Hello,

We sell toys online under our own brand and want a toy quadcopter shaped like a stealth flying wing. It needs a live camera, and wheels so that it can also taxi across a smooth floor. It will retail at about 30 dollars, 100,000 a year, so it should leave the factory at 9 dollars or less. The handset and the flight software come from our electronics partner.

Parcels get thrown and beginners crash, so it must survive a 1 m fall onto a hard floor. Ready to fly, it has to fit our packing tray of 340 × 260 × 65 mm and weigh under 100 g. A fingertip that pushes down with 3 N on whatever covers the rotors must not press it into the blades. Most returns are dead motors and broken propellers, and our repair desk wants to change either with a screwdriver and no soldering.

It must run on the pack that we already sell as a spare: one cell, 3.7 V, 650 mAh, 45 × 25 × 9 mm, 16 g, with a 35 mm lead and a two-pin plug of 2.0 mm pitch, good for 9 A and for 15 A in bursts. We want 0.16 hours of flight from it, at an average draw of 14 W. With the pack half empty, full throttle should still lift 1.4 times the weight. The pack comes out for charging. Under the rules for electric toys (EN IEC 62115) its compartment may open only with a tool, and the fastener must stay with the cover or the toy.

The picture should show the horizon and the ground ahead together.

The maker is a toy moulding shop with hand assembly. Two limits: its foam comes out no lighter than 150 g per litre, and plastic walls under 0.75 mm don't fill reliably.

Regards

# The design

**Four rotors inside a swept wing**

Everything hangs on weight, because the pack is fixed at 3.7 V × 0.65 Ah = 2.4 Wh. Flying for 0.16 h on that allows 15 W at the very most. I set a budget of 80 g and start from the rotors.

A stealth wing has straight leading edges, which I sweep at 45 degrees. I compare a cross of four rotors with one at the nose, one at the tail and one at each side, against the usual X with two in front. In the plus, the front rotor's axis lies 43 mm inside the leading edge, so its 69.6 mm rim has 8 mm of wing outside it. An X of the same size brings its front axes to within 29 mm of the edge, and the rims break through. It would need a nose about 20 mm longer. That still fits the 260 mm tray, but it is dead weight. The plus wins, with axes 56.5 mm ahead of and behind the middle and 52 mm to each side. Neighbouring rims then stand 7 mm apart.

I could grow the whole craft by 11% to fill the tray's 340 mm. Larger discs would save 10% of the power at the same weight. But the wing and guards, about 28 g, would grow by a quarter in area, and the added 7 g costs 12%. So it stays at 305 mm span.

The propellers are 55 mm across in 62 mm ducts. The 3.6 mm gap at the tips is too wide for me to count on any extra lift from the duct; it is there so that a knocked rim stays off the blades.

**What the motors must give**

My mass estimate comes to 89 g, over the budget for the reason given below, so each rotor carries 22 g, or 0.22 N. Through a disc of 24 cm² that needs air at 6.1 m/s and 1.3 W of ideal power. I estimate a real blade at 1.0 mN m and 26,000 rpm: 0.001 N m × 2,720 rad/s = 2.7 W at the shaft.

A brushed coreless motor of 8 × 16 mm gives 0.6 mN m an ampere, so with its own friction it hovers on about 1.8 A. It is rated for 1.1 mN m, which leaves little in hand, and its peak of 1.75 is for bursts. Gears would suit a larger, slower propeller, but there is no room for one, so the propeller goes straight on the 1 mm shaft. Brushless motors would last longer, but four of them with their controllers don't belong in a 9 dollar toy. The motor's own two bushes carry the rotor.

**A skin that weighs less than plastic**

For the body I compare a plastic shell with foam. The thinnest shell this shop fills, 0.75 mm of polypropylene, weighs 0.68 kg/m². A 3.2 mm skin of its foam weighs 3.2 × 0.15 = 0.48 kg/m², and it cushions a fall. So the wing is one foam moulding, hollowed from below, with solid beads along its edges and a spar to each tip. Even so, foam at 150 g/L is what takes me from 80 to 89 g.

Foam can't hold motors or screws. A polypropylene frame lies under it, with an arm to each motor, and four guards drop into the ducts from above. Screws from below pull guards and frame together and clamp the foam between them; the foam is 0.4 mm too deep at the front and side lugs, so it can't rattle.

The arms are upside-down channels, 4.8 mm wide and 5 mm deep, and the motor leads run inside them. If a 1 m fall is stopped in 10 mm, that is 100 g of deceleration. A 5 g motor unit then pulls with 5 N at 31 mm from the arm's root. With a section modulus of 8.5 mm³ that gives 18 MPa, before the two struts take their share. Polypropylene yields at about 30 MPa, so the arm holds at that stop, but one of 6 mm would reach 18 × 10 / 6 = 30 MPa. The drop test must show how far the craft gives.

**Fingers above, floor below**

Each guard carries two wire rings on three spokes, and the front one has a fourth toward the nose. The wires are 1.2 × 1.3 mm, and a keel 0.9 mm deep under them makes them over three times as stiff for little weight or blocked air. The side and rear cages stand level, 12 mm above the rims. A rear cage that leaned up to the pod would bring its outer ring down to 5.4 mm, about 4 mm over the blades, and I would expect it to just reach them at 3 N. Level, the ring stays at 12 − 2.2 = 9.8 mm, which doubles the gap. The front cage does lean and is the lowest: its outer ring comes down to 7.3 mm at the nose, about 6 mm over the blades. On three spokes that ring would begin to bend for good there at 3 N; the fourth halves its free span of 41 mm.

Inside the inner ring the spokes run on, 1.5 mm wide, and meet over the hub. Left open, the middle would be 18.8 mm wide and let a child's fingertip through to the hub; the spokes split it into openings of about 8 mm at most. A closer mesh would keep more fingers out, but it would cost lift everywhere.

Below, 8 mm acetal wheels run free on steel pins. Two sit 107 mm apart under the frame, and two sit 18 mm apart under the belly. They hold the motor caps 5.5 mm off the floor. Driven wheels would need another motor, so the rotors do the pulling.

**Pack, camera and wires**

The pack lies under the middle, between stops 46 mm apart, and a foam pad on the door presses it onto two rails. The hatch is 51 × 26 mm. The door hooks in at the tail end and closes with one M2 screw, whose neck keeps it in the door. It turns in a brass insert, because it is undone at every charge. The door is ABS for stiffness.

The camera sits in a tray under the nose and looks 10 degrees down. With a 45-degree lens it sees from 12 degrees above the horizon to 33 below. Its Wi-Fi board lies behind it, which balances the craft and keeps that aerial away from the flight board. Four thin wires run back through a slit in the foam round the front duct.

Every motor ends in a keyed plug for 3.6 A, against 3.1 A at full throttle. The pack's connector takes 9 A, and 15 A in bursts; hover draws 5.3 A, less than the motors' 7.2 A because they are switched on and off rapidly, and a burst 12.6 A.

**Making and mending it**

At 100,000 a year, injection moulds suit all the plastic pieces. I shape them to open straight, with draft on the deep walls. Only the frame and the belly need slides, two each, for their axle holes. Both side guards come from one mould.

Assembly starts with the frame: main wheels, motors from below, caps, lamps, flight board, plugs and button. Then the wing goes on, followed by propellers, guards and pod cover. The nose tray, belly, pack and door close it from below.

A side or rear propeller comes free after four screws, a front one after six. A motor takes 18, because its plug lies under the wing.

**Check against the brief**

- Tray of 340 × 260 × 65 mm: met, at 305 × 230 × 55 mm over everything.
- Under 100 g: met on my estimate of 89 g.
- 0.16 h at 14 W: missed. Four shafts at 2.7 W, through motors and switches at about 59%, plus 1.1 W for electronics make 19.5 W, or about 7 minutes. Lighter foam would help, but even at 80 g it would draw about 16.5 W. I know no cheap cure with this pack and foam, so I ask the buyer: will about 7 minutes do?
- Lift of 1.4 times the weight on a half-empty pack: to be tested. I estimate 36 g a rotor, or 1.6 times, and only in bursts of two seconds, after which the controller holds the pack to its connector's 9 A.
- 1 m fall: to be tested.
- 3 N on the guards: to be tested on all four. The rear ring has 4 + 4.4 = 8.4 mm over the blades; if it sinks by the 4 mm that I expect at the tail, where its free span is 41 mm, 4.4 mm stay free. Its two spans toward the pod are 48 mm long and would sink by 4 × (48 / 41)³ = 6.4 mm, which leaves only 2 mm; the side rings are alike. At half the span, a push on the front ring's nose bends it about half as hard. But every cage has two spans of 48 mm, and 3 N bends those 48 / 41 = 1.17 times as hard as it would the front ring's nose on three spokes, so by this sum they too bend for good. Each of these spans needs a spoke at its middle, still to be drawn, before the test. The ducts are open below. The controller stops all motors when one stalls, but that is no guard. A warning printed on the nose, which isn't in the model yet, and in the manual must say to keep fingers, hair and eyes away from turning rotors. A small finger still gets in between the rings and from below, so the toy's safety assessment must settle whether that will do for its age group.
- Motor and propeller changed without soldering: met, though 18 screws is slow.
- The given pack: met. Its 45 × 25 mm pass the 51 × 26 mm hatch, its 9 mm and the 3 mm pad share 11.2 mm of height, so the pad is squeezed by 0.8 mm, and its plug fits the 2.0 mm socket.
- Door opened only with a tool, screw captive: met. The rest of the standard is to be tested.
- Horizon and ground in one picture: met with a 45-degree lens. A nose that drops more than 12 degrees would lose the horizon, so the flight software caps the lean at 9, which keeps 12 − 9 = 3 degrees of sky in the picture but costs speed.
- Taxiing: to be tested.
- Plastic walls of 0.75 mm or more: missed at the wheels, whose rims thin to 3.5 − 2.9 = 0.6 mm at their faces and must be thickened there. So must the tips of the nose tray's stops for the Wi-Fi board (0.66 mm) and of the frame's stops for the pack (0.70 mm), and the mouths of the motor caps' screw wells (0.73 mm). The keels under the rings have just 0.75 mm.
- 9 dollars: not costed; parts, moulds and hand assembly must be priced before release. Brushed motors without gears, the shared side guard and straight-opening moulds serve it.

One more trade-off: the belly, as long as the pack needs, reaches 4 mm under the front duct and 8 mm under the rear one, and takes a little of their air.

The cages hold up the release until they pass their test at 3 N and the safety assessment.

design.py (build123d, millimetres) builds the pieces and their assembly, and ends with product, the parts list, where each made piece names the folder of its shop programs. Its other words: bodies: what moves as one, the first standing still; joins: how the copies of a body hold; joints: a tree, each at 0 in the pose drawn; rolls: how it runs on the floor; cables: drawn only; order: each copy with the way it comes from, and how far; show: about six seconds of the product at work; along: threaded on before the wire is fixed; yearly: how many are made in a year; spec: the ratings, loads, sizes and flows of such a product; drives: what moves each axis; tools: tool points with their payload; balances: it walks, flies, swims or balances. Part 1 of 2:

FILE: design.py
"""Stealth-wing toy quadcopter: four ducted rotors in an EPP flying wing, with camera and landing wheels."""

from functools import cache
from math import atan2, cos, degrees, hypot, pi, radians, sin, sqrt, tan

from build123d import *

# The nose points to -x. Airframe heights count from the top of the duct rims, which lies DECK above the floor.

# Rotors: x, y, heading of the arm toward the middle, hand (+1 anticlockwise from above), angle of the blades
ARM_X, ARM_Y = 56.5, 52
ROTORS = {"front": (-ARM_X, 0, 0, 1, 35), "right": (0, ARM_Y, -90, -1, -3), "rear": (ARM_X, 0, 180, 1, -8), "left": (0, -ARM_Y, 90, -1, -74)}
SPOKE_ANGLE = 126  # spokes, struts and ears, each way from the arm
EAR_R = {"front": 37, "right": 37, "rear": 38, "left": 37}
LUG_Z = {"front": -9.5, "right": -10.5, "rear": -13, "left": -10.5}  # where a guard's boss meets the frame's lug
DRAFT, CRUSH, RELIEF = 1, 0.1, 0.06  # degrees; how far the lands of a press fit stand into the shaft, and the bore between them clear of it

# Wing
WING_TOP, WING_EDGE, WING_BOTTOM = -1.2, -7.5, -13
LEAD_EDGE, OUTER_EDGE, INNER_EDGE = 117.5, 72, 131.7  # the 45 degree edges: y - x, y - x and y + x
LEAD_ROUND, TRAIL_BAND, NOTCH_R, FOAM_NOSE_R = 26, 16, 12, 3
LEAD_ARCS = (10, 25, 52, 90)  # the nose is a quarter of an oval, in arcs that meet at these angles
UNDERSIDE, UNDERSIDE_R = [(1.2, -8), (20, -8), (36, WING_BOTTOM)], 5  # behind the leading edge, height
HALF_SPAN, TIP_X, TIP_R = 152.5, 40.5, 27
TIP_RISE, TAIL_RISE = [(76, WING_BOTTOM), (90, -10.1), (155, -9)], (82, 6)  # the underside: y and z toward a tip; x and slope toward the tail
ROOT_CORNER_Y, BLOCK_CORNER, FOAM_TAIL = 47.5, (78.5, 42.3), 111
BORE_R, BORE_DRAFT = 32.4, 0.7
HUMP_R, HUMP_Z, HUMP_SLOPE, HUMP_END, HUMP_EAVES = 18.5, -4.6, 6.3, 27.5, 3.5
INTAKE = [(-45, 29), (-40.2, 36.6), (-43.6, 40.2), (-41, 43), (-42, 47.2), (-32, 48), (-15, 16), (-31, 16)]
INTAKE_Z, SCOOP, SCOOP_SIZE, SCOOP_Z = 0.3, (-32.2, 31.2), (14, 5.8), 4
BLOCK, BLOCK_Z, TAIL_Z = [(47, 28), (56, 41.8), (81, 41.8), (90, 31.5), (79, 20.5)], 1.3, -6.7
VENTS = [(-61, 41), (-43, 58), (-4, 95), (15, 94), (18, 118), (39.5, 139), (41, 61), (47, 45), (35, 116), (52, 135), (36, 89), (53, 72), (67, 57),
         (-38.4, 42), (-24.4, 22), (15.5, 13), (-16, 12.5), (26, 24), (35, 35), (62, 38), (73, 37.5), (-34.4, 33.8)]  # marks of the mould's steam vents
VENT_R, PIP_D, PIP_H = 1.4, 0.9, 0.25
ROOM, ROOM_Z, FOAM_WALL = (47, 40), -4.4, 3.2  # room for the electronics
LEAD_BEAD, TRAIL_BEAD, SPAR_AT, SEAT_R, POCKET_R = 6.5, 3.5, 17, 6.5, 1.5  # what stays solid under the wing, from its edges and round the lugs
POCKET_X, POCKET_Y, POCKET_TIP = (-62, 75), 23.5, 186  # ends of the pockets; POCKET_TIP: x + y
SLIT_R, SLIT_W, SLIT_Z, SLIT_START, SLIT_END_X = 36.8, 1.2, -6.6, 36, -75  # takes the camera's lead round the front duct, from that angle off the arm
PRELOAD = 0.4  # the frame's lugs press so far into the foam

# Guards and pod cover
SKIN = 1.2  # flanges, nose and tail
DUCT_R, RIM_R, SKIRT_R, SKIRT_Z, TAIL_SKIRT_Z = 31, 34.8, 32.15, -6, -9.5
RINGS, WIRE_W, WIRE_H, SPOKE_W, SPINE_W, LEG_LEAN = (10, 21.8), 1.2, 1.3, 1.5, 3, 24
KEEL_H, RING_KEEL_W, SPOKE_KEEL_W = 0.9, 0.75, 1  # ribs under the wires
NOSE_ROOT = 2.1  # the front legs run deeper, into the middle of a rim that slopes away under them
SIDE_CAGE, FRONT_CAGE, REAR_CAGE = (12, 0, 0, 1.4, SKIN), (12.8, 8.7, 0, 1.4, NOSE_ROOT), (12, 0, BLOCK_Z + SKIN, 0.7, SKIN)  # height, rise toward the pod, foot of the legs, draft of the lining, root under the foot
KNEE_R, WIRE_R = 3, 0.4
EAR_D, BOSS_D, PILOT_BIG, CLEAR_BIG, PILOT_SMALL, CLEAR_SMALL, SMALL_BOSS_D = 5.4, 3.6, 1.35, 1.9, 1.1, 1.6, 3.2
NOSE_WALL, NOSE_JOINT, NOSE_SLOPE, NOSE_LEVEL_X = 1, -39, 1.5, -29  # NOSE_JOINT: x + y of the cap's rear edge
NOSE_BOSS, TAIL_PEG, PEG_D, PEG_L, DIMPLE_D, DIMPLE_H = (-96.5, 9), (102, 0), 2, 3, 2.4, 0.15  # a dimple lies over each boss
TAIL_TIP, TAIL_CORNER, TAIL_R = 114, (87.5, 31), 3
REAR_ARCH, SIDE_FLAT = (26.7, 29.5), 33.5
COVER_WALL, COVER_ENDS, COVER_W, COVER_R, STRAP_W, STRAP_HOLE, STRAP_HOLE_D, SEAM = 1.1, (-22, 23.5), 14, 5, 8, (0, 8.8), 2, 0.15
COVER_SCREWS, COVER_SINK, COVER_SINK_D, COVER_BOSS_D, TAB_W, TAB_BOSS_L = (-18.2, 19.2), 2, 3, 4.8, 3.6, 4.2
GUSSET_W, GUSSET_DROP, GUSSET_RUN = 1.1, 2.5, 7.5  # under a guard's tab: its foot below the tab's seat, and its run out to the spine's keel
BUTTON_X, BUTTON_D, BUTTON_PLAY, BUTTON_FLANGE_D, BUTTON_SINK, BUTTON_DISH_D = 9.5, 6.4, 0.35, 7.9, 0.3, 3.8

# Propeller: radius and width seen from above; the blade angle follows from the pitch, and flattens into the hub
BLADE_PLAN = [(0.8, 3), (3, 3.6), (5.5, 5.2), (8, 6.4), (11, 7.3), (14, 7.6), (17, 7.5), (20, 7), (22.5, 6.3), (24.7, 5.2), (26.4, 3.7), (27.4, 1.6)]
BLADE_PITCH, ROOT_ANGLE, ROOT_TWIST, BLADE_CAMBER = 22, 26, 7, 0.06  # mm a turn, degrees, degrees a mm, share of the chord
BLADE_T, ROOT_T, ROOT_TAPER = 0.75, 1.1, 0.03  # the thinnest blade that fills, and its stouter root, which loses so much a mm
BLADE_FORM = [0, 0.7, 0.97, 1, 1, 0.98, 0.85, 0.4, 0]  # share of the thickness from nose to tail, at stations that crowd toward both
BLADE = [(r, width, max(BLADE_T, ROOT_T - ROOT_TAPER * r), min(degrees(atan2(BLADE_PITCH, 2 * pi * r)), ROOT_ANGLE, ROOT_TWIST * r)) for r, width in BLADE_PLAN]
HUB_D, HUB_Z = 4.4, (-3.4, 2.5)
DOT_R, DOT_D, DOT_H = 8, 1.2, 0.2  # a dot marks the clockwise blades and their arms

# Motor: coreless 8 x 16 with a 1 mm shaft
MOTOR_D, MOTOR_L, SHAFT_D, SHAFT_L, MOTOR_NOSE_D, MOTOR_Z = 8.1, 16.7, 1, 4.9, 3, -5

# Lower frame
PLATE_T, PLATE_W, RIB_Z, PLATE_RIM_R = 0.9, 52, -16.5, 34
PLATE_Z = WING_BOTTOM - PLATE_T
ARCS = {"front": (-66, 66), "right": (-58, SPOKE_ANGLE + 3), "rear": (-50, 50), "left": (-SPOKE_ANGLE - 3, 58)}  # lower rims, from the arm
ARM_W, ARM_Z, CHANNEL_W, STRUT_W, STRUT_H, LUG_D, LUG_T = 4.8, -18, 3, 2.2, 2, 5.4, 1.2
CUP_D, CUP_RIB_W, CUP_LIP, CUP_MOUTH_D, CAP_EAR_R = 10.3, 0.8, 0.9, 3.6, 7.2
AIR_SLOT_W, CUP_SLOTS, CAP_SLOTS = 3.2, ((0, 90, 180, 270), 3.3, -12.5), ((75, 180, -75), 2.8, -24)  # the downwash reaches the can through both: angles, inner radius, foot
CAP_Z, CAP_STEP_Z, CAP_FOOT_D, CAP_EAR_D, CAP_EAR_Z, CAP_WALL = -31.5, -26.5, 8.6, 4.6, -25, 0.9
CAP_TAIL = [(4.3, -25.9), (8.3, -22.3), (15, -21)]  # underside of the lead cover
WHEEL_D, WHEEL_W, WHEEL_BORE, AXLE_D, AXLE_L, AXLE_HOLE, AXLE_Z, FORK_GAP, FORK_R = 8, 3, 1.75, 1.5, 6, 1.48, -33, 3.6, 2.2
KNURL_D, KNURL_L = 1.66, 1
MAIN_WHEEL, NOSE_WHEEL, LEG_W, LEG_WEB_W, BRACE_W, BRACE_H = (36.5, 53.5), (-26, 9), 7, 16, 1.3, 7.5
DECK = WHEEL_D / 2 - AXLE_Z

# Nose tray, with the camera and its Wi-Fi board
TRAY_WALL, TRAY_FLOOR, TRAY_VENT = 0.8, LUG_Z["front"] - LUG_T, (1.2, 8)
TRAY_Z = TRAY_FLOOR - TRAY_WALL
CAMERA, CAMERA_AT, CAMERA_TILT, LENS_D, LENS_L = (3, 6, 6), (-108, -13.4), 10, 4, 1.5  # it sees from 12 degrees above the horizon to 33 below
CHIN, CHIN_Z = [(-110.8, 4), (-105, 4), (-102, 6.6), (-90.2, 6.6)], -14.3  # right half of the chin's plan, and its underside behind the camera
WIFI, WIFI_T, WIFI_CAN, WIFI_CAN_X, WIFI_Z = (12, 23, 3.3), 0.8, (8, 11), 1.2, -9.4  # the can hangs under the board, aft of its middle; WIFI_Z: its top

# Belly, door and what they hold
BELLY_X, BELLY_W, BELLY_Z, BELLY_WALL, BELLY_R, BELLY_DRAFT = (-29.5, 33.5), 28.4, -28, 0.9, 2.5, 1
BELLY_SCREW, HATCH_X, DOOR_SCREW_X, DOOR_W, DOOR_T, TONGUE_L, TONGUE_W, TONGUE_Y = (12, 16.7), (-20.1, 30.9), -25.8, 27.6, 1.05, 1.3, 5, 6
DOOR_SCREW, DOOR_NECK, DOOR_HOLE, INSERT = (2, 5), (1.4, 1.5), 1.7, (3, 4)  # diameters and lengths; the thread is wound through the door once, and stays captive
CELL, CELL_HEAD, CELL_X, CELL_TOP = (45, 25, 9), (4, 23, 7), 7.5, -16.8  # a 43 mm pouch and the protection board at its head
CELL_PLAY, STOP_Y, STOP_T, STOP_RAMP, STOP_Z = 0.5, (9, 11.4), 1.8, 1, (-20.5, -23.5)  # the end stops; STOP_Z: where their ramp starts and ends
POWER_W, POWER_T = 5.6, 3.1
POWER_AT = (-18.1, BELLY_Z + POWER_W / 2)  # the cell's connector lies on the door, ahead of the cell
LEAD_WAY = (-24.5, -7.9, -15.2)  # the camera's lead leaves the belly at this x, and runs over the cell at this y and z
PAD, PAD_R, SENSOR_FOAM = (16, 11, 3), 1.5, (8, 8, 4)
LAMP, LAMP_D, LAMP_FLANGE = (-19.5, 19), 3, (3.8, 1)

# Flight board
BOARD, BOARD_R, BOARD_Z, BOARD_SCREW = (37, 26, 1), 1.5, -7.5, (15.8, 10.3)
BOARD_TOP = BOARD_Z + BOARD[2]
PITCH, PIN_HOLE, SOCKET_H, PLUG_TOP = 1.25, 0.5, 4.2, 5.7  # Molex PicoBlade and Micro-Lock Plus
SOCKET_X, SOCKET_Y, LAMP_SOCKET_X, LEAD_LOOP = 15.9, 10, -9.6, 4.2
MOTOR_SOCKET, PLUG_WAY = (5.5, 4.2), (6, 4.6)  # PLUG_WAY: window in the frame that a motor's plug passes
MOTOR_SOCKETS = {"front": (-SOCKET_X, 0, 90), "right": (0, SOCKET_Y, 0), "rear": (SOCKET_X, 0, -90), "left": (0, -SOCKET_Y, 180)}  # middle of the pins, turn
LAMP_SOCKETS = [(LAMP_SOCKET_X, SOCKET_Y, 0), (LAMP_SOCKET_X, -SOCKET_Y, 180)]
CAMERA_SOCKET, POWER_PADS, BAROMETER_AT = (7, 0), (-16.8, -5.4), (10, 8.8)
POWER_PITCH, POWER_PIN, POWER_HOLE, POWER_SOCKET_H, POWER_PLUG_TOP = 2, 1, 1.3, 6, 11.5  # one-cell flight connector with 1 mm banana pins
SWITCH_W, SWITCH_H, SWITCH_BODY_H, PLUNGER_D, SWITCH_TRAVEL = 6, 9.5, 3.5, 3.5, 0.25
AERIAL_PAD, AERIAL_HOLE = (11.5, -11.3), 0.6

LOW = (Align.CENTER, Align.CENTER, Align.MIN)


# ---- Shapes that several pieces share ----

def corners(x, y):
    return [(x, y), (-x, y), (-x, -y), (x, -y)]


def sides(x, y):
    return [(x, y), (x, -y)]


def both_sides(half):
    """A closed outline from its right half, which starts and ends on the centre line."""
    return half + [(x, -y) for x, y in half[-2:0:-1]]


def polar(r, angle):
    return r * cos(radians(angle)), r * sin(radians(angle))


def duct(name):
    """A rotor's own frame: the origin on its axis, +x along its arm."""
    x, y, heading = ROTORS[name][:3]
    return Location((x, y, 0), (0, 0, heading))


def in_duct(name, x, y):
    return tuple((duct(name) * Pos(x, y)).position)[:2]


CAP_EAR = polar(CAP_EAR_R, -SPOKE_ANGLE)  # the cap's screw, under a strut


def ears(name):
    return [in_duct(name, *polar(EAR_R[name], side * SPOKE_ANGLE)) for side in (1, -1)]


CAMERA_PLACE = Location((CAMERA_AT[0], 0, CAMERA_AT[1]), (0, -CAMERA_TILT, 0))


def on_camera(x, z):
    """A point of the camera's side view, in the airframe's side view."""
    at = (CAMERA_PLACE * Pos(x, 0, z)).position
    return at.X, at.Z


def crest(x):
    """Height of the pod cover's top."""
    return HUMP_Z - x * tan(radians(HUMP_SLOPE)) + (HUMP_R + COVER_WALL) / cos(radians(HUMP_SLOPE))


def outline(points, plane=Plane.XY):
    with BuildSketch(plane) as shape:
        area = sum(a[0] * b[1] - a[1] * b[0] for a, b in zip(points, points[1:] + points[:1]))
        Polygon(*(points if area > 0 else points[::-1]), align=None)
    return shape.sketch


def oblong(x0, x1, y0, y1, r=0):
    with BuildSketch() as shape:
        with Locations(((x0 + x1) / 2, (y0 + y1) / 2)):
            RectangleRounded(abs(x1 - x0), abs(y1 - y0), r) if r else Rectangle(abs(x1 - x0), abs(y1 - y0))
    return shape.sketch


def sector(r0, r1, start, end):
    with BuildSketch() as shape:
        Circle(r1)
        Circle(r0, mode=Mode.SUBTRACT)
        add(outline([(0, 0)] + [polar(60, start + (end - start) * k / 6) for k in range(7)]), mode=Mode.INTERSECT)
    return shape.sketch


def prism(plan, z0, z1, draft=0):
    """A plan drawn from z0 up or down to z1, narrowing by the draft."""
    with BuildPart() as solid:
        extrude(plan, amount=abs(z1 - z0), dir=(0, 0, 1), taper=draft)
    return (solid.part if z1 > z0 else solid.part.mirror(Plane.XY)).moved(Pos(0, 0, z0))


def turned(profile, x=0, y=0):
    """A profile of (radius, z) revolved about an upright axis."""
    with BuildPart() as solid:
        revolve(outline(profile, Plane.XZ), Axis.Z)
    return solid.part.moved(Pos(x, y))


def post(x, y, z0, z1, d, draft=DRAFT):
    """A round boss or hole of diameter d at z0, narrowing toward z1."""
    return turned([(0, z0), (d / 2, z0), (d / 2 - abs(z1 - z0) * tan(radians(draft)), z1), (0, z1)], x, y)


def dimple(x, y, z):
    return post(x, y, z + 1, z - DIMPLE_H, DIMPLE_D)


def pilot(x, y, z0, z1, d, lead=0.3, draft=BORE_DRAFT):
    """A cored hole from z0 to z1, of diameter d half way down, with a lead-in at z0."""
    way, lean = (1 if z1 > z0 else -1), abs(z1 - z0) / 2 * tan(radians(draft))
    return turned([(0, z0), (d / 2 + lean + lead, z0), (d / 2 + lean, z0 + way * lead), (d / 2 - lean, z1), (0, z1)], x, y)


def seat(x, y, z0, z1, d, crush=CRUSH):
    """A straight bore for a shaft of diameter d: clear all round but for three lands, which the shaft crushes."""
    way, r = (1 if z1 > z0 else -1), d / 2 + RELIEF
    with BuildSketch() as lands:
        RegularPolygon(d / 2 - crush, 3, major_radius=False)
        Circle(r, mode=Mode.INTERSECT)
    with BuildPart() as hole:
        add(prism(lands.sketch, z0, z1))
        add(turned([(0, z0), (r + 0.15, z0), (d / 2 - crush - 0.05, z0 + way * 0.45), (0, z0 + way * 0.45)]))
    return hole.part.moved(Pos(x, y))


def across(points, width):
    """A side view (x, z) drawn evenly to both sides."""
    with BuildPart() as solid:
        extrude(outline(points, Plane.XZ), amount=width / 2, both=True)
    return solid.part


def below(z, slope=0, x=0):
    """All under a plane that passes through (x, z) and rises toward +x."""
    rise = 200 * tan(radians(slope))
    return across([(x - 200, -80), (x + 200, -80), (x + 200, z + rise), (x - 200, z - rise)], 400)


def hump(r, x0, x1):
    """The pod's arch, which falls toward the tail."""
    with BuildPart() as solid:
        with BuildSketch(Plane((0, 0, HUMP_Z), x_dir=(0, 1, 0), z_dir=(cos(radians(HUMP_SLOPE)), 0, -sin(radians(HUMP_SLOPE))))):
            with BuildLine():
                arch = CenterArc((0, 0), r, 1, 178)
                Polyline(arch @ 1, (-r - 0.25, -15), (r + 0.25, -15), arch @ 0)
            make_face()
        extrude(amount=50, both=True)
        add(prism(oblong(x0, x1, -30, 30), WING_EDGE, 25, DRAFT), mode=Mode.INTERSECT)
    return solid.part


@cache
def aerofoil(grow=0):
    """The wing's section, run along both leading edges; grow gives the outside of the nose cap."""
    root = Plane((-LEAD_EDGE, 0, 0), x_dir=(1, -1, 0), z_dir=(-1, -1, 0))
    height = WING_TOP - WING_EDGE + grow * SKIN / NOSE_WALL
    with BuildPart() as solid:
        with BuildSketch(root):
            with BuildLine():
                at, heading = (-grow, WING_EDGE), (0, 1)
                for angle in LEAD_ARCS:
                    arc = TangentArc(at, (LEAD_ROUND - (LEAD_ROUND + grow) * cos(radians(angle)), WING_EDGE + height * sin(radians(angle))), tangent=heading)
                    at, heading = arc @ 1, arc % 1
                FilletPolyline((-grow, WING_EDGE), *UNDERSIDE, radius=UNDERSIDE_R)
                Polyline(UNDERSIDE[-1], (200, WING_BOTTOM), (200, at.Y), at)
            make_face()
        extrude(amount=240, both=True)
        split(bisect_by=Plane.XZ, keep=Keep.BOTTOM)
        mirror(about=Plane.XZ)
    return solid.part


# ---- Wing ----

@cache
def wing_plan():
    notch = ((INNER_EDGE - OUTER_EDGE) / 2, (INNER_EDGE + OUTER_EDGE) / 2)
    with BuildSketch() as plan:
        add(outline(both_sides([(-LEAD_EDGE - 3, 0), (45, 48 + LEAD_EDGE), (72, 72 + OUTER_EDGE), notch, (INNER_EDGE - ROOT_CORNER_Y, ROOT_CORNER_Y), BLOCK_CORNER, (FOAM_TAIL, 0)])))
        fillet([v for v in plan.vertices() if abs(v.X - notch[0]) < 0.01], NOTCH_R)
        fillet([v for v in plan.vertices() if v.X > BLOCK_CORNER[0] - 0.01], 2.5)
        with BuildSketch(mode=Mode.INTERSECT):  # rounded tips
            add(oblong(-130, 130, TIP_R - HALF_SPAN - 4, HALF_SPAN - TIP_R + 4))
            add(outline(both_sides([(-130, 0), (-130, 170), (15, 170), (TIP_X, HALF_SPAN - TIP_R), (TIP_X, 0)])))
            with Locations(*sides(TIP_X, HALF_SPAN - TIP_R)):
                Circle(TIP_R)
    return plan.sketch


def trailing_bevel(profile):
    """A cutter run along the right trailing edge; profile: (distance from the edge, z), its first three points on an arc."""
    start, end = (75, 75 + OUTER_EDGE), (90, INNER_EDGE - 90)
    with BuildPart() as cutter:
        with BuildLine() as edge:
            FilletPolyline(start, ((INNER_EDGE - OUTER_EDGE) / 2, (INNER_EDGE + OUTER_EDGE) / 2), end, radius=NOTCH_R)
        with BuildSketch(Plane((*start, 0), x_dir=(-1, 1, 0), z_dir=(1, 1, 0))):
            with BuildLine():
                ThreePointArc(*profile[:3])
                Polyline(*profile[2:], profile[0])
            make_face()
        sweep(path=edge.line)
    return cutter.part


def tip_rounding():
    with BuildPart() as cutter:
        with BuildSketch(Plane.XZ):
            with BuildLine():
                ThreePointArc((TIP_R + 0.1, -6.6), (TIP_R - 1.6, -3), (TIP_R - 6, -1))
                Polyline((TIP_R - 6, -1), (TIP_R - 6, 0), (TIP_R + 0.1, 0), (TIP_R + 0.1, -6.6))
            make_face()
        revolve(axis=Axis.Z, revolution_arc=115)
    return cutter.part.moved(Location((TIP_X, HALF_SPAN - TIP_R, 0), (0, 0, 10)))


def scoop():
    with BuildPart() as solid:
        add(prism(oblong(-SCOOP_SIZE[0] / 2, SCOOP_SIZE[0] / 2, -SCOOP_SIZE[1] / 2, SCOOP_SIZE[1] / 2, 2), INTAKE_Z - 0.5, SCOOP_Z, 4))
        fillet(solid.faces().sort_by(Axis.Z)[-1].edges(), 1)
    return solid.part.moved(Location((*SCOOP, 0), (0, 0, -50)))


def pair(shape):
    return [shape, shape.mirror(Plane.XZ)]


def rear_blocks(grow=0):
    with BuildSketch() as plan:
        add(outline(BLOCK))
        if grow:
            offset(amount=grow, kind=Kind.INTERSECTION)
    return pair(prism(plan.sketch, WING_EDGE, BLOCK_Z + grow, 4))


def tail_step(lift=0):
    """What is taken off the wing where the tail lies."""
    return across([(77 + lift, TAIL_Z + lift), (130, TAIL_Z + lift), (130, 10), (75 + lift, 10)], 66)


def bore(name, top):
    return post(*ROTORS[name][:2], WING_BOTTOM, top, 2 * BORE_R, BORE_DRAFT)


def bores():
    return [bore(name, HUMP_EAVES if name == "rear" else 20) for name in ROTORS]


@cache
def wing_room():
    """Hollow under the hump for the flight board, shut against the rotors' wash; air comes in by the door's vents and leaves past the guards' tabs"""
    with BuildSketch() as plan:
        RectangleRounded(*ROOM, 1)
        with Locations(*[rotor[:2] for rotor in ROTORS.values()]):
            Circle(BORE_R + FOAM_WALL, mode=Mode.SUBTRACT)
    with BuildPart() as room:
        add(hump(HUMP_R - FOAM_WALL, -30, 30))
        add(below(ROOM_Z))
        add(prism(plan.sketch, WING_BOTTOM, 16, BORE_DRAFT), mode=Mode.INTERSECT)
        add([post(x, y, WING_BOTTOM, WING_BOTTOM + LAMP_FLANGE[1], LAMP_FLANGE[0] + 0.4) for x, y in sides(*LAMP)])  # the foam lies on the lamps' flanges
    return room.part


def upper_bevel():
    return trailing_bevel([(-0.5, -7.2), (7, -3.4), (TRAIL_BAND, -1), (TRAIL_BAND, 0), (-0.5, 0)])


@cache
def wing_pockets():
    lead, outer, inner = LEAD_EDGE - LEAD_BEAD * sqrt(2), OUTER_EDGE + TRAIL_BEAD * sqrt(2), INNER_EDGE - TRAIL_BEAD * sqrt(2)
    (front, rear), notch = POCKET_X, ((inner - outer) / 2, (inner + outer) / 2)
    tip = [((POCKET_TIP - edge) / 2, (POCKET_TIP + edge) / 2) for edge in (lead, outer)]
    with BuildSketch() as plan:
        add(outline([(front, POCKET_Y), (front, front + lead), *tip, notch, (rear, inner - rear), (rear, POCKET_Y)]))
        fillet([v for v in plan.vertices() if abs(v.X - notch[0]) < 0.01], NOTCH_R + TRAIL_BEAD)
        with Locations(*[rotor[:2] for rotor in ROTORS.values()]):
            Circle(BORE_R + FOAM_WALL, mode=Mode.SUBTRACT)
        with Locations(*ears("right"), *ears("rear")):
            Circle(SEAT_R, mode=Mode.SUBTRACT)
        add(oblong(0, MAIN_WHEEL[0] + LEG_W / 2, MAIN_WHEEL[1] - LEG_W, MAIN_WHEEL[1] + LEG_W), mode=Mode.SUBTRACT)  # bears on the landing leg
        add(oblong(-ARM_X / 2 - POCKET_R, 0, 0, ARM_Y), mode=Mode.SUBTRACT)  # holds the camera's lead
        with Locations(Location((0, LEAD_EDGE - SPAR_AT * sqrt(2)), 45)):
            add(oblong(-15, 80, -FOAM_WALL / 2, FOAM_WALL / 2), mode=Mode.SUBTRACT)
    plans = [offset(offset(face, -POCKET_R), POCKET_R) for face in plan.sketch.faces() if face.area > 30]
    with BuildPart() as pockets:
        add([prism(face, WING_BOTTOM, WING_TOP - FOAM_WALL + 0.5, 2) for shape in plans for face in shape.faces()])
        add(aerofoil().moved(Pos(0, 0, -FOAM_WALL)), mode=Mode.INTERSECT)
        add(upper_bevel().moved(Pos(0, 0, -FOAM_WALL)), mode=Mode.SUBTRACT)
    return [side for pocket in pockets.solids() for side in pair(pocket)]


def lead_slit():
    """The camera's lead is pressed into it"""
    with BuildSketch() as plan:
        add(sector(SLIT_R - SLIT_W / 2, SLIT_R + SLIT_W / 2, -90, -SLIT_START))
        add(oblong(SLIT_END_X + ARM_X, 0, -SLIT_R - SLIT_W / 2, -SLIT_R + SLIT_W / 2))
    return prism(plan.sketch, WING_BOTTOM, SLIT_Z, BORE_DRAFT).moved(duct("front"))


def camera_pad():
    """Presses on the top and back of the camera's head"""
    top, back = CAMERA[2] / 2 - PRELOAD, CAMERA[0] / 2 - PRELOAD / 2
    front, low = on_camera(0.2 - CAMERA[0] / 2, top), on_camera(back, top - 1)
    return across([(front[0] - 0.1, WING_EDGE), front, on_camera(back, top), low, (low[0] + 3, low[1]), (low[0] + 3.2, WING_EDGE)], CAMERA[1] - 0.4)


def lug_pockets():
    """Room under the wing for the side ducts' rear lugs"""
    plan = oblong(DUCT_R - 3, EAR_R["right"] + LUG_D / 2 + 0.6, -LUG_D / 2 - 0.6, LUG_D / 2 + 0.6, LUG_D / 2)
    return pair(prism(plan, WING_BOTTOM, LUG_Z["right"] - PRELOAD, 3).moved(duct("right") * Rot(0, 0, SPOKE_ANGLE)))


def nose_plan(grow=0, joint=NOSE_JOINT):
    edge = LEAD_EDGE + grow * sqrt(2)
    with BuildSketch() as plan:
        add(outline(both_sides([(-edge, 0), ((joint - edge) / 2, (joint + edge) / 2), (joint, 0)])))
        fillet(plan.vertices().sort_by(Axis.X)[0], FOAM_NOSE_R + grow)
    return plan.sketch


def side_rim_plan(grow=0):
    with BuildSketch() as plan:
        Circle(RIM_R + grow)
        with Locations(Rot(0, 0, SPOKE_ANGLE), Rot(0, 0, -SPOKE_ANGLE)):
            with Locations((EAR_R["right"] - 2, 0)):
                SlotCenterToCenter(4, EAR_D + 2 * grow)
        add(oblong(SIDE_FLAT + grow, 50, -20, 20), mode=Mode.SUBTRACT)
    return plan.sketch


def boss_holes():
    """For the guards' bosses and pegs"""
    r = BOSS_D / 2 + 0.35
    holes = [post(x, y, WING_BOTTOM, 4, 2 * r, BORE_DRAFT) for x, y in (*ears("rear"), *sides(*NOSE_BOSS))]
    holes += [prism(oblong(DUCT_R - 3, EAR_R[name] + r, -r, r, r - 0.3), WING_BOTTOM, 1, BORE_DRAFT).moved(duct(name) * Rot(0, 0, side * SPOKE_ANGLE))
              for name in ("front", "right", "left") for side in (1, -1)]  # open to the duct, where the foam would be too thin
    return holes + [post(*TAIL_PEG, WING_BOTTOM, 0, PEG_D + 0.4, BORE_DRAFT)]


def hump_holes():
    """For the button and the guards' tabs"""
    holes = [post(BUTTON_X, 0, 20, 5, BUTTON_FLANGE_D + 1)]
    for x, reach, floor in zip(COVER_SCREWS, (-27, 30), (11.5, HUMP_EAVES - 0.5)):
        start = x + (3 if reach < 0 else -3)
        holes.append(prism(oblong(start, reach, -2.9, 2.9, 2), 20, floor, DRAFT))
    return holes


@cache
def make_wing():
    with BuildPart() as upper:
        add(prism(wing_plan(), WING_EDGE, 3, 4))
    with BuildPart() as wing:
        add(upper.part)
        add(prism(wing_plan(), WING_EDGE, WING_BOTTOM - 0.5, 4))
        add(aerofoil(), mode=Mode.INTERSECT)
        add(pair(upper_bevel()), mode=Mode.SUBTRACT)
        add(pair(trailing_bevel([(-0.5, -10.2), (6, -12), (12, -13.2), (12, -14), (-0.5, -14)])), mode=Mode.SUBTRACT)
        add(pair(tip_rounding()), mode=Mode.SUBTRACT)
        add(pair(across([*TIP_RISE, (TIP_RISE[-1][0], -20), (TIP_RISE[0][0], -20)], 300).moved(Rot(0, 0, 90))), mode=Mode.SUBTRACT)
        add(below(WING_BOTTOM, TAIL_RISE[1], TAIL_RISE[0]), mode=Mode.SUBTRACT)
        add(prism(oblong(-125, FOAM_NOSE_R * (sqrt(2) - 1) - LEAD_EDGE + 0.9, -5, 5), -10, 0), mode=Mode.SUBTRACT)  # blunt under the nose cap
        add(tail_step(), mode=Mode.SUBTRACT)
        with BuildPart():  # blocks beside the rear duct
            add(rear_blocks())
            add(upper.part, mode=Mode.INTERSECT)
        add(pair(prism(side_rim_plan(), WING_EDGE + 1, WING_TOP).moved(duct("right"))))  # level seats for the side rims
        with BuildPart():  # zigzag intakes between the rims
            add(pair(prism(outline(INTAKE), WING_TOP - 1.5, INTAKE_Z, 6)))
            add([post(*ROTORS[name][:2], 1, -4, 2 * RIM_R + 0.6, 2) for name in ("front", "right", "left")], mode=Mode.SUBTRACT)
        add(pair(scoop()))
        with BuildPart(mode=Mode.SUBTRACT):  # sloping seat of the front guard
            with BuildSketch(Plane.XY.offset(-6)):
                add(nose_plan(NOSE_WALL))
                with Locations((-ARM_X, 0)):
                    Circle(RIM_R + 0.1)
            extrude(amount=5)
            add(below(WING_TOP, NOSE_SLOPE, NOSE_LEVEL_X), mode=Mode.SUBTRACT)
        add(hump(HUMP_R, -34, HUMP_END))
        for name, side, reach in (("front", 1, 3.8), ("right", -1, 6)):  # pads that lie on the forward lugs
            pad = prism(oblong(DUCT_R - 7, EAR_R[name] + reach, -6.2, 6.2, 5), WING_EDGE - 0.1, LUG_Z[name] - PRELOAD, 8)
            add(pair(pad.moved(duct(name) * Rot(0, 0, side * SPOKE_ANGLE))))
        add(camera_pad())
        add(bores(), mode=Mode.SUBTRACT)
        add([wing_room(), *wing_pockets(), *lug_pockets()], mode=Mode.SUBTRACT)
        add(lead_slit(), mode=Mode.SUBTRACT)
        add(boss_holes() + hump_holes(), mode=Mode.SUBTRACT)
        pips = []
        for x, y in VENTS:
            for dx, dy in [(0, 0), *[polar(VENT_R, 60 * k) for k in range(6)]]:
                top = max(hit.Z for hit, _ in wing.part.find_intersection_points(Axis((x + dx, y + dy, 30), (0, 0, -1))))
                pips += [post(x + dx, side * (y + dy), top - 1, top + PIP_H, PIP_D, 0) for side in (1, -1)]
        add(pips)
    return wing.part


# ---- Guards ----

def dome(cage, lift=0):
    """The room under a guard's cage, in the rotor's frame; with lift 1, the cage's outside."""
    height, rise, foot, draft, root = cage
    r = DUCT_R + lift * SPOKE_W
    start = [(0, foot - root), (r, foot - root)] if lift else [(0, -15), (r + (foot + 15) * tan(radians(draft)), -15)]
    with BuildPart() as solid:
        add(turned([*start, (r, foot), (r - 22 * tan(radians(LEG_LEAN)), foot + 22), (0, foot + 22)]))
        add(below(height - (1 - lift) * WIRE_H, rise), mode=Mode.INTERSECT)
        fillet(solid.faces().sort_by(Axis.Z)[-1].edges(), KNEE_R)
    return solid.part


def ring_plan(width):
    with BuildSketch() as plan:
        for r in RINGS[::-1]:
            for edge, mode in ((width / 2, Mode.ADD), (-width / 2, Mode.SUBTRACT)):
                with BuildSketch(mode=mode):
                    Circle(r + edge)
    return plan.sketch


def cage_keels(cage, spine, more):
    """Narrow ribs under the rings and spokes, and the bars that carry the spokes on to meet over the hub"""
    height, rise = cage[:2]
    with BuildSketch() as plan:
        add(ring_plan(RING_KEEL_W))
        for angle, end in ((SPOKE_ANGLE, RIM_R), (-SPOKE_ANGLE, RIM_R), (0, RINGS[1] if spine else RIM_R), *[(a, RIM_R) for a in more]):
            with Locations(Rot(0, 0, angle)):
                add(oblong(RINGS[0], end, -SPOKE_KEEL_W / 2, SPOKE_KEEL_W / 2))
                add(oblong(-0.2, RINGS[0], -SPOKE_W / 2, SPOKE_W / 2))
    with BuildPart() as keels:
        add(prism(plan.sketch, -5, 25))
        add(dome(cage, 0.5), mode=Mode.INTERSECT)
        add(below(height - WIRE_H - KEEL_H, rise), mode=Mode.SUBTRACT)
    return keels.part


def cage_wires(cage, spine=0, more=()):
    """Two rings and three spokes. spine: the inboard spoke runs this far, straight on to the pod; more: angles of further spokes."""
    height, rise = cage[:2]
    with BuildSketch() as plan:
        add(ring_plan(WIRE_W))
        if spine:
            add(oblong(RINGS[0], spine, -SPINE_W / 2, SPINE_W / 2))
    with BuildPart() as pattern:
        add(prism(plan.sketch, -5, 25))
        half = SPOKE_W / 2 + (height + 5) * tan(radians(BORE_DRAFT))
        with Locations(*[Rot(0, 0, a) for a in (SPOKE_ANGLE, -SPOKE_ANGLE, *more) + (() if spine else (0,))]):
            add(prism(oblong(RINGS[0] - 0.2, RIM_R, -half, half), -5, 25, BORE_DRAFT))
    with BuildPart() as wires:
        add(dome(cage, 1))
        add(dome(cage), mode=Mode.SUBTRACT)
        if spine:
            add(prism(oblong(RINGS[1] + 1, RIM_R, -4, 4), -5, 25), mode=Mode.SUBTRACT)
            slope = tan(radians(rise))
            add(across([(x, height + x * slope - drop) for x, drop in ((RINGS[1], 0), (RIM_R, 0), (RIM_R, WIRE_H), (RINGS[1], WIRE_H))], 8))
        add(pattern.part, mode=Mode.INTERSECT)
        top = wires.faces().filter_by(GeomType.PLANE).filter_by(lambda face: face.normal_at().Z > 0.9).sort_by(SortBy.AREA)[-1]
        shortest = SPINE_W + (0.5 if rise else 2)  # on a level cage the rounding stops at the outer ring, short of the legs' knees
        fillet([edge for edge in top.edges() if edge.length > shortest], WIRE_R)
        add(cage_keels(cage, spine, more))
    return wires.part


def skirt(cage, bottom, top):
    """The duct's lining, in the rotor's frame."""
    lean = tan(radians(cage[3]))
    with BuildPart() as lining:
        add(turned([(DUCT_R, bottom), (SKIRT_R - (top - bottom) * lean, bottom), (SKIRT_R, top), (DUCT_R, top)]))
        add(dome(cage), mode=Mode.SUBTRACT)
    return lining.part


def ear_boss(x, y, top, bottom, depth=8.5):
    """Takes a 1.7 mm screw from below"""
    with BuildPart() as boss:
        add(post(x, y, top, bottom, BOSS_D + 0.1, BORE_DRAFT))
        add(pilot(x, y, bottom, bottom + depth, PILOT_BIG), mode=Mode.SUBTRACT)
    return boss.part


def cover_plan(grow=0):
    return oblong(COVER_ENDS[0] - grow, COVER_ENDS[1] + grow, -COVER_W / 2 - grow, COVER_W / 2 + grow, COVER_R + grow)


def tab_seat(end):
    """Height at which the pod cover's front (0) or rear (1) boss bears on a guard's tab."""
    return crest(COVER_SCREWS[end]) - COVER_SINK - 0.9


def tab_room(end):
    """The room over a guard's tab, and the pilot hole in it."""
    way, x, z = (-1, 1)[end], COVER_SCREWS[end], tab_seat(end)
    with BuildPart() as room:
        add(prism(oblong(x - way * 5, x + way * 10, -3.2, 3.2), 22, z - 0.5, DRAFT))
        add(prism(cover_plan(SEAM), 0, 22), mode=Mode.INTERSECT)
        add(pilot(x, 0, z, z - TAB_BOSS_L, PILOT_SMALL))
    return room.part


def cover_tab(end):
    """A cranked tab with a boss for the pod cover's screw"""
    way, x, z = (-1, 1)[end], COVER_SCREWS[end], tab_seat(end)
    web = COVER_ENDS[end] + way * SEAM
    with BuildPart() as tab:
        add(across([(x, z), (web - way * 0.1, z), (web, crest(web) - 0.6), (web + way, crest(web) - 0.6), (web + way * 0.9, z - 1), (x, z - 1)], TAB_W))
        add(post(x, 0, z, z - TAB_BOSS_L, TAB_W + 0.2))
        add(pilot(x, 0, z, z - TAB_BOSS_L, PILOT_SMALL), mode=Mode.SUBTRACT)
    return tab.part


def tab_gusset(end, cage, ring):
    """Runs the spine's keel on from the outer ring to a tab's boss, so that the tab bears a screwdriver's push"""
    way, x, z = (-1, 1)[end], COVER_SCREWS[end], tab_seat(end)
    boss, web = x + way * PILOT_SMALL, COVER_ENDS[end] + way * (SEAM + 0.5)
    height, rise = cage[:2]
    knee, tip = [(way * (ARM_X - r), height + r * tan(radians(rise))) for r in (ARM_X - abs(web) - GUSSET_RUN, ring)]
    top = [(boss, z - 0.5), (web, z - 0.5), (web, crest(web) - 0.6), *[(at, h - WIRE_H / 2) for at, h in (knee, tip)]]
    foot = [*[(at, h - WIRE_H - KEEL_H) for at, h in (tip, knee)], (web, z - GUSSET_DROP), (boss, z - GUSSET_DROP)]
    with BuildPart() as gusset:
        add(across(top + foot, TAB_W))
        add(prism(oblong(-ARM_X, ARM_X, -GUSSET_W / 2, GUSSET_W / 2), crest(web), 0, BORE_DRAFT), mode=Mode.INTERSECT)
    return gusset.part


@cache
def make_side_guard():
    with BuildPart() as guard:
        add(prism(side_rim_plan(), WING_TOP, 0))
        add(dome(SIDE_CAGE), mode=Mode.SUBTRACT)
        add(skirt(SIDE_CAGE, SKIRT_Z, WING_TOP))
        add(cage_wires(SIDE_CAGE))
        add([ear_boss(*polar(EAR_R["right"], side * SPOKE_ANGLE), WING_TOP, LUG_Z["right"]) for side in (1, -1)])
        add([dimple(*polar(EAR_R["right"], side * SPOKE_ANGLE), 0) for side in (1, -1)], mode=Mode.SUBTRACT)
    return guard.part


@cache
def front_bed(lift=0):
    """The wing's top under the front guard; with lift 1, the guard's own top."""
    with BuildPart() as bed:
        add(aerofoil(lift * NOSE_WALL))
        add(below(WING_EDGE), mode=Mode.SUBTRACT)
        add(below(WING_TOP + lift * SKIN, NOSE_SLOPE, NOSE_LEVEL_X), mode=Mode.INTERSECT)
        with BuildSketch(Plane.XY.offset(-10)):
            add(nose_plan(lift * NOSE_WALL + 0.05))
            add(oblong(-ARM_X - 20, -10, -38, 38))
        extrude(amount=15, mode=Mode.INTERSECT)
        add(hump(HUMP_R + lift * COVER_WALL, -37, -10))
    return bed.part


@cache
def make_front_guard():
    with BuildSketch() as plan:
        add(nose_plan(NOSE_WALL + 1))
        with Locations((-ARM_X, 0)):
            Circle(RIM_R)
        add(oblong(-24, COVER_ENDS[0] + COVER_R - 1, -COVER_W / 2, COVER_W / 2))
        add(cover_plan(SEAM), mode=Mode.SUBTRACT)
        with Locations((-ARM_X, 0)):
            Circle(DUCT_R, mode=Mode.SUBTRACT)
    with BuildPart() as guard:
        add(front_bed(1))
        add(front_bed(), mode=Mode.SUBTRACT)
        add(prism(plan.sketch, -10, 25), mode=Mode.INTERSECT)
        add(dome(FRONT_CAGE).moved(duct("front")), mode=Mode.SUBTRACT)
        with BuildPart():  # lining, open toward the pod
            add(skirt(FRONT_CAGE, SKIRT_Z, 0).moved(duct("front")))
            add(below(-SKIN / 2, NOSE_SLOPE, NOSE_LEVEL_X), mode=Mode.INTERSECT)
            add(prism(oblong(-40, 0, -HUMP_R - 1.5, HUMP_R + 1.5), -10, 1, 3), mode=Mode.SUBTRACT)
        add(cage_wires(FRONT_CAGE, DUCT_R + 0.8, more=(180,)).moved(duct("front")))  # a fourth spoke, toward the nose
        with BuildPart():
            add([ear_boss(x, y, 0, LUG_Z["front"], 5.8) for x, y in ears("front")])
            add([ear_boss(x, y, 0, WIFI_Z, 6.3) for x, y in sides(*NOSE_BOSS)])
            with BuildPart(mode=Mode.INTERSECT):
                add(front_bed().moved(Pos(0, 0, SKIN / 2)))
                add(below(WING_EDGE + SKIN))
        with BuildPart(mode=Mode.SUBTRACT):  # dimples
            add([post(x, y, 1, WING_EDGE + 1, DIMPLE_D) for x, y in (*ears("front"), *sides(*NOSE_BOSS))])
            add(front_bed(1).moved(Pos(0, 0, -DIMPLE_H)), mode=Mode.SUBTRACT)
        add(cover_tab(0))
        add(tab_gusset(0, FRONT_CAGE, RINGS[1]))
    return guard.part


@cache
def rear_bed(lift=0):
    """The wing's top under the rear guard; with lift 1, the guard's own top."""
    with BuildPart() as bed:
        add(prism(oblong(10, 125, -50, 50), -15, WING_TOP + lift * SKIN))
        add(tail_step(lift * SKIN), mode=Mode.SUBTRACT)
        add(rear_blocks(lift * SKIN))
        add(hump(HUMP_R + lift * COVER_WALL, 10, 37))
    return bed.part


def rear_plug():
    """The room in the rear duct, behind the pod's arch."""
    with BuildPart() as room:
        add(dome(REAR_CAGE).moved(duct("rear")))
        add(across([(0, -20), (REAR_ARCH[1] - 0.3, -20), (REAR_ARCH[1] + 1.7, 20), (0, 20)], 80), mode=Mode.SUBTRACT)
    return room.part


@cache
def make_rear_guard():
    with BuildSketch() as tail:
        add(outline(both_sides([(80, 0), (80, 24), TAIL_CORNER, (TAIL_TIP, 0)])))
        fillet(tail.vertices().sort_by(Axis.X)[-1], TAIL_R)
    with BuildSketch() as plan:
        with Locations((ARM_X, 0)):
            Circle(RIM_R)
            with Locations(Rot(0, 0, 180 - SPOKE_ANGLE), Rot(0, 0, SPOKE_ANGLE - 180)):
                with Locations((EAR_R["rear"] - 2.5, 0)):
                    SlotCenterToCenter(5, EAR_D)
            Circle(DUCT_R, mode=Mode.SUBTRACT)
        add(oblong(0, 40, 1.5 - HUMP_R, HUMP_R - 1.5), mode=Mode.SUBTRACT)
        add(oblong(*REAR_ARCH, -HUMP_R - 1, HUMP_R + 1))
        add(oblong(COVER_ENDS[1] - COVER_R + 1.5, REAR_ARCH[1], -COVER_W / 2, COVER_W / 2))
        add(cover_plan(SEAM), mode=Mode.SUBTRACT)
    with BuildPart() as guard:
        add(rear_bed(1))
        add(prism(plan.sketch, -12, 25), mode=Mode.INTERSECT)
        add(prism(tail.sketch, TAIL_Z, TAIL_Z + SKIN))
        add(rear_bed(), mode=Mode.SUBTRACT)
        add(rear_plug(), mode=Mode.SUBTRACT)
        with BuildPart():  # lining, deeper at the tail and open toward the pod
            add(skirt(REAR_CAGE, TAIL_SKIRT_Z, REAR_CAGE[2]).moved(duct("rear")))
            add(rear_bed(1), mode=Mode.INTERSECT)
            add(across([(20, SKIRT_Z), (60, SKIRT_Z), (72, TAIL_SKIRT_Z - 0.5), (20, TAIL_SKIRT_Z - 0.5)], 80), mode=Mode.SUBTRACT)
            add(prism(oblong(0, 40, -HUMP_R - 2.5, HUMP_R + 2.5), -10, 15, 3), mode=Mode.SUBTRACT)
        add(cage_wires(REAR_CAGE, ARM_X - REAR_ARCH[1] + 0.8).moved(duct("rear")))
        add([ear_boss(x, y, BLOCK_Z, LUG_Z["rear"]) for x, y in ears("rear")])
        add([dimple(x, y, BLOCK_Z + SKIN) for x, y in ears("rear")], mode=Mode.SUBTRACT)
        add(post(*TAIL_PEG, TAIL_Z, TAIL_Z - PEG_L, PEG_D))
        add(cover_tab(1))
        add(tab_gusset(1, REAR_CAGE, RINGS[1]))
    return guard.part


def cover_pins():
    return [turned([(0, 20), (COVER_SINK_D / 2 + 0.1, 20), (COVER_SINK_D / 2, crest(x) - COVER_SINK), (CLEAR_SMALL / 2, crest(x) - COVER_SINK), (CLEAR_SMALL / 2, tab_seat(end)), (0, tab_seat(end))], x)
            for end, x in enumerate(COVER_SCREWS)]


@cache
def make_pod_cover():
    with BuildSketch() as plan:
        add(cover_plan())
        Rectangle(STRAP_W, 50)
        fillet([v for v in plan.vertices() if abs(v.X) < STRAP_W and abs(v.Y) < COVER_W], 2)
        with Locations((BUTTON_X, 0)):
            Circle(BUTTON_D / 2 + BUTTON_PLAY, mode=Mode.SUBTRACT)
        with Locations(*sides(*STRAP_HOLE)):
            Circle(STRAP_HOLE_D / 2, mode=Mode.SUBTRACT)
    with BuildPart() as cover:
        add(hump(HUMP_R + COVER_WALL, -30, 30))
        add(hump(HUMP_R, -31, 31), mode=Mode.SUBTRACT)
        add(prism(plan.sketch, 0, 25), mode=Mode.INTERSECT)
        add([post(x, 0, crest(x) - 0.7, tab_seat(end), COVER_BOSS_D + 0.1) for end, x in enumerate(COVER_SCREWS)])
        add(cover_pins(), mode=Mode.SUBTRACT)
    return cover.part


PLUNGER_TOP = BOARD_TOP + SWITCH_H
BUTTON_TOP = crest(BUTTON_X + BUTTON_D / 2) - BUTTON_SINK  # under the cover all round, so that it isn't pressed with the craft on its back
BUTTON_RIM_Z = crest(BUTTON_X) - 3.7  # leaves 0.9 between flange and cover, so that the cover never holds the switch down


@cache
def make_power_button():
    mouth = PLUNGER_TOP - 3
    with BuildPart() as button:
        add(turned([(0, BUTTON_TOP), (BUTTON_D / 2 - 0.05, BUTTON_TOP), (BUTTON_D / 2, BUTTON_RIM_Z), (2.95, BUTTON_RIM_Z), (2.8, mouth), (0, mouth)]))
        fillet(button.faces().sort_by(Axis.Z)[-1].edges(), 0.5)
        add(post(0, 0, BUTTON_TOP, BUTTON_TOP - 0.2, BUTTON_DISH_D, 45), mode=Mode.SUBTRACT)
        add(post(0, 0, BUTTON_RIM_Z, BUTTON_RIM_Z + 1.1, BUTTON_FLANGE_D))  # keeps it under the pod cover
        add(seat(0, 0, mouth, PLUNGER_TOP, PLUNGER_D), mode=Mode.SUBTRACT)  # presses on the switch's plunger
        add(post(0, 0, PLUNGER_TOP, BUTTON_TOP - 1.3, 2.9), mode=Mode.SUBTRACT)
    return button.part


# ---- Propellers ----

def mean_line(r, width, angle, hand, along):
    """A point of the cambered chord; along runs from 1 at the blade's nose to -1 at its tail."""
    return Vector(r, hand * along * width / 2, along * width / 2 * tan(radians(angle)) + BLADE_CAMBER * width * (1 - along ** 2))


def blade_section(r, width, thick, angle, hand):
    """An undercambered section with a round nose and a tail that tapers to an edge."""
    last = len(BLADE_FORM) - 1
    points = []
    for k in range(last // 2, last // 2 + 2 * last):
        station = min(k % (2 * last), -k % (2 * last))
        half = BLADE_FORM[station] * thick / 2 / cos(radians(angle))
        points.append(mean_line(r, width, angle, hand, cos(pi * k / last)) + Vector(0, 0, half if k % (2 * last) < last else -half))
    return Face(Wire([Edge.make_spline(points, periodic=True, parameters=list(range(2 * last + 1)))]))


def propeller(hand):
    with BuildPart() as blade:
        loft([blade_section(*row, hand) for row in BLADE])
        if hand < 0:
            top = max(hit.Z for hit, _ in blade.part.find_intersection_points(Axis((DOT_R, 0, 10), (0, 0, -1))))
            add(post(DOT_R, 0, top - 0.45, top + DOT_H + 0.1, DOT_D))
    with BuildPart() as prop:
        add(turned([(0, HUB_Z[0]), (HUB_D / 2 - 0.15, HUB_Z[0]), (HUB_D / 2, -1), (HUB_D / 2, HUB_Z[1]), (0, HUB_Z[1])]))
        fillet(prop.faces().sort_by(Axis.Z)[-1].edges(), 1.4)
        with PolarLocations(0, 2):
            add(blade.part)
        add(seat(0, 0, HUB_Z[0], MOTOR_Z + SHAFT_L, SHAFT_D, CRUSH / 2), mode=Mode.SUBTRACT)  # presses on the 1 mm shaft
    return prop.part


@cache
def make_propeller_ccw():
    return propeller(1)


@cache
def make_propeller_cw():
    return propeller(-1)


# ---- Lower frame, caps and landing gear ----

def fork(x, y, top, width):
    """Two prongs for a wheel, hanging from the height top."""
    lean = (top - AXLE_Z) * tan(radians(0.6))
    with BuildPart() as prongs:
        with BuildSketch(Plane.XZ):
            with BuildLine():
                end = CenterArc((0, AXLE_Z), FORK_R, 184, 172)
                Polyline(end @ 1, (width / 2, top), (-width / 2, top), end @ 0)
            make_face()
        extrude(amount=5, both=True)
        add([prism(oblong(-6, 6, side * (FORK_GAP / 2 - lean), side * (AXLE_L / 2 + lean)), top, AXLE_Z - 3, 0.6) for side in (1, -1)], mode=Mode.INTERSECT)
        with Locations(Location((0, 0, AXLE_Z), (90, 0, 0))):
            Cylinder(AXLE_HOLE / 2, 10, mode=Mode.SUBTRACT)
    return prongs.part.moved(Pos(x, y))


def strut_top(name):
    """Side view of a strut's top, from the cup out to its lug."""
    return [(CUP_D / 2 - 0.5, WING_BOTTOM), (CAP_EAR_R + 2.5, WING_BOTTOM), (DUCT_R, LUG_Z[name])]


def strut(name):
    top, z, r = strut_top(name), LUG_Z[name], EAR_R[name]
    with BuildPart() as solid:
        add(across([*top, (r - 2, z), (r - 2, z - LUG_T), (DUCT_R + 1, z - STRUT_H), *[(x, h - STRUT_H) for x, h in top[::-1]]], STRUT_W))
        add(post(r, 0, z, z - LUG_T, LUG_D))
        add(post(r, 0, z, z - LUG_T, CLEAR_BIG, 0), mode=Mode.SUBTRACT)
    return solid.part

def leg_braces():
    """Tie the right leg to the rear duct's lug, and its rim to the side duct's strut"""
    start, end = (MAIN_WHEEL[0] + 1, MAIN_WHEEL[1] - AXLE_L / 2 + 0.6), ears("rear")[1]
    run = hypot(end[0] - start[0], end[1] - start[1]) - 2
    with BuildPart() as blade:
        add(across([(0, WING_BOTTOM), (run, WING_BOTTOM), (run, WING_BOTTOM - LUG_T), (run - 2, WING_BOTTOM - STRUT_H), (3, WING_BOTTOM - BRACE_H), (0, WING_BOTTOM - BRACE_H)], 4))
        add(prism(oblong(0, run + 1, -BRACE_W / 2, BRACE_W / 2), WING_BOTTOM, WING_BOTTOM - BRACE_H, BORE_DRAFT), mode=Mode.INTERSECT)
    tie = across([(DUCT_R - 0.1, WING_BOTTOM), (PLATE_RIM_R + 0.1, WING_BOTTOM), (PLATE_RIM_R + 0.3, LUG_Z["right"] - 1), (DUCT_R - 0.3, LUG_Z["right"] - 1)], STRUT_W)
    return [blade.part.moved(Location((*start, 0), (0, 0, degrees(atan2(end[1] - start[1], end[0] - start[0]))))), tie.moved(duct("right") * Rot(0, 0, SPOKE_ANGLE))]


def cup_bore():
    """A drafted bore with four straight ribs, which the can crushes along the cup's whole length"""
    r, grip = MOTOR_D / 2 + RELIEF / 2, MOTOR_D / 2 - CRUSH
    mouth = r + (MOTOR_Z - ARM_Z) * tan(radians(BORE_DRAFT))
    with BuildPart() as hole:
        add(turned([(0, ARM_Z), (mouth, ARM_Z), (r, MOTOR_Z), (0, MOTOR_Z)]))
        with PolarLocations(0, 4, start_angle=45):
            add(prism(oblong(grip - 0.5, grip + 1, -CUP_RIB_W / 2, CUP_RIB_W / 2), MOTOR_Z, ARM_Z, BORE_DRAFT), mode=Mode.SUBTRACT)
        add(turned([(0, ARM_Z), (mouth + 0.1, ARM_Z), (grip, ARM_Z + 1), (grip, MOTOR_Z), (0, MOTOR_Z)]))
    return hole.part


def air_slots(top, angles, inner, foot):
    return [prism(oblong(inner, CUP_D / 2 + 1, -AIR_SLOT_W / 2, AIR_SLOT_W / 2), top, foot, DRAFT).moved(Rot(0, 0, angle)) for angle in angles]


@cache
def motor_cup():
    r, top, lean = CUP_D / 2, MOTOR_Z + CUP_LIP, tan(radians(DRAFT))
    with BuildPart() as cup:
        add(turned([(0, ARM_Z), (r - (WING_BOTTOM - ARM_Z) * lean, ARM_Z), (r, WING_BOTTOM), (r - (top - WING_BOTTOM) * lean, top), (0, top)]))
        fillet(cup.faces().sort_by(Axis.Z)[-1].edges(), 0.6)
        add(post(*CAP_EAR, WING_BOTTOM, ARM_Z, SMALL_BOSS_D + 0.2))
        add(prism(oblong(r - 0.5, CAP_EAR_R, -0.9, 0.9), WING_BOTTOM, ARM_Z, DRAFT).moved(Rot(0, 0, -SPOKE_ANGLE)))
        add(post(0, 0, top, MOTOR_Z, CUP_MOUTH_D), mode=Mode.SUBTRACT)
        add(air_slots(top, *CUP_SLOTS), mode=Mode.SUBTRACT)
    return cup.part


def arm_end(name):
    """From a rotor's axis to the inside of the belly."""
    return {"front": ARM_X + BELLY_X[0], "rear": ARM_X - BELLY_X[1]}.get(name, ARM_Y - BELLY_W / 2) + BELLY_WALL


def belly_plan(inset=0):
    return oblong(BELLY_X[0] + inset, BELLY_X[1] - inset, inset - BELLY_W / 2, BELLY_W / 2 - inset, BELLY_R - inset)


def cell_stop(way, side):
    """At the cell's front (-1) or rear (1) end, with a ramp that leads it in"""
    x = CELL_X + way * (CELL[0] / 2 + CELL_PLAY)
    with BuildPart() as stop:
        add(prism(oblong(x, x + way * STOP_T, side * STOP_Y[0], side * STOP_Y[1]), PLATE_Z, STOP_Z[1], 0.6))
        add(across([(x, STOP_Z[0]), (x + way * STOP_RAMP, STOP_Z[1]), (x, STOP_Z[1])], BELLY_W), mode=Mode.SUBTRACT)
    return stop.part


def frame_pins():
    """Pilot holes for the flight board's screws"""
    return [pilot(x, y, BOARD_Z, WING_BOTTOM + 0.5, PILOT_SMALL) for x, y in corners(*BOARD_SCREW)]


def lamp_seats():
    return [seat(x, y, WING_BOTTOM, PLATE_Z - LUG_T, LAMP_D) for x, y in sides(*LAMP)]
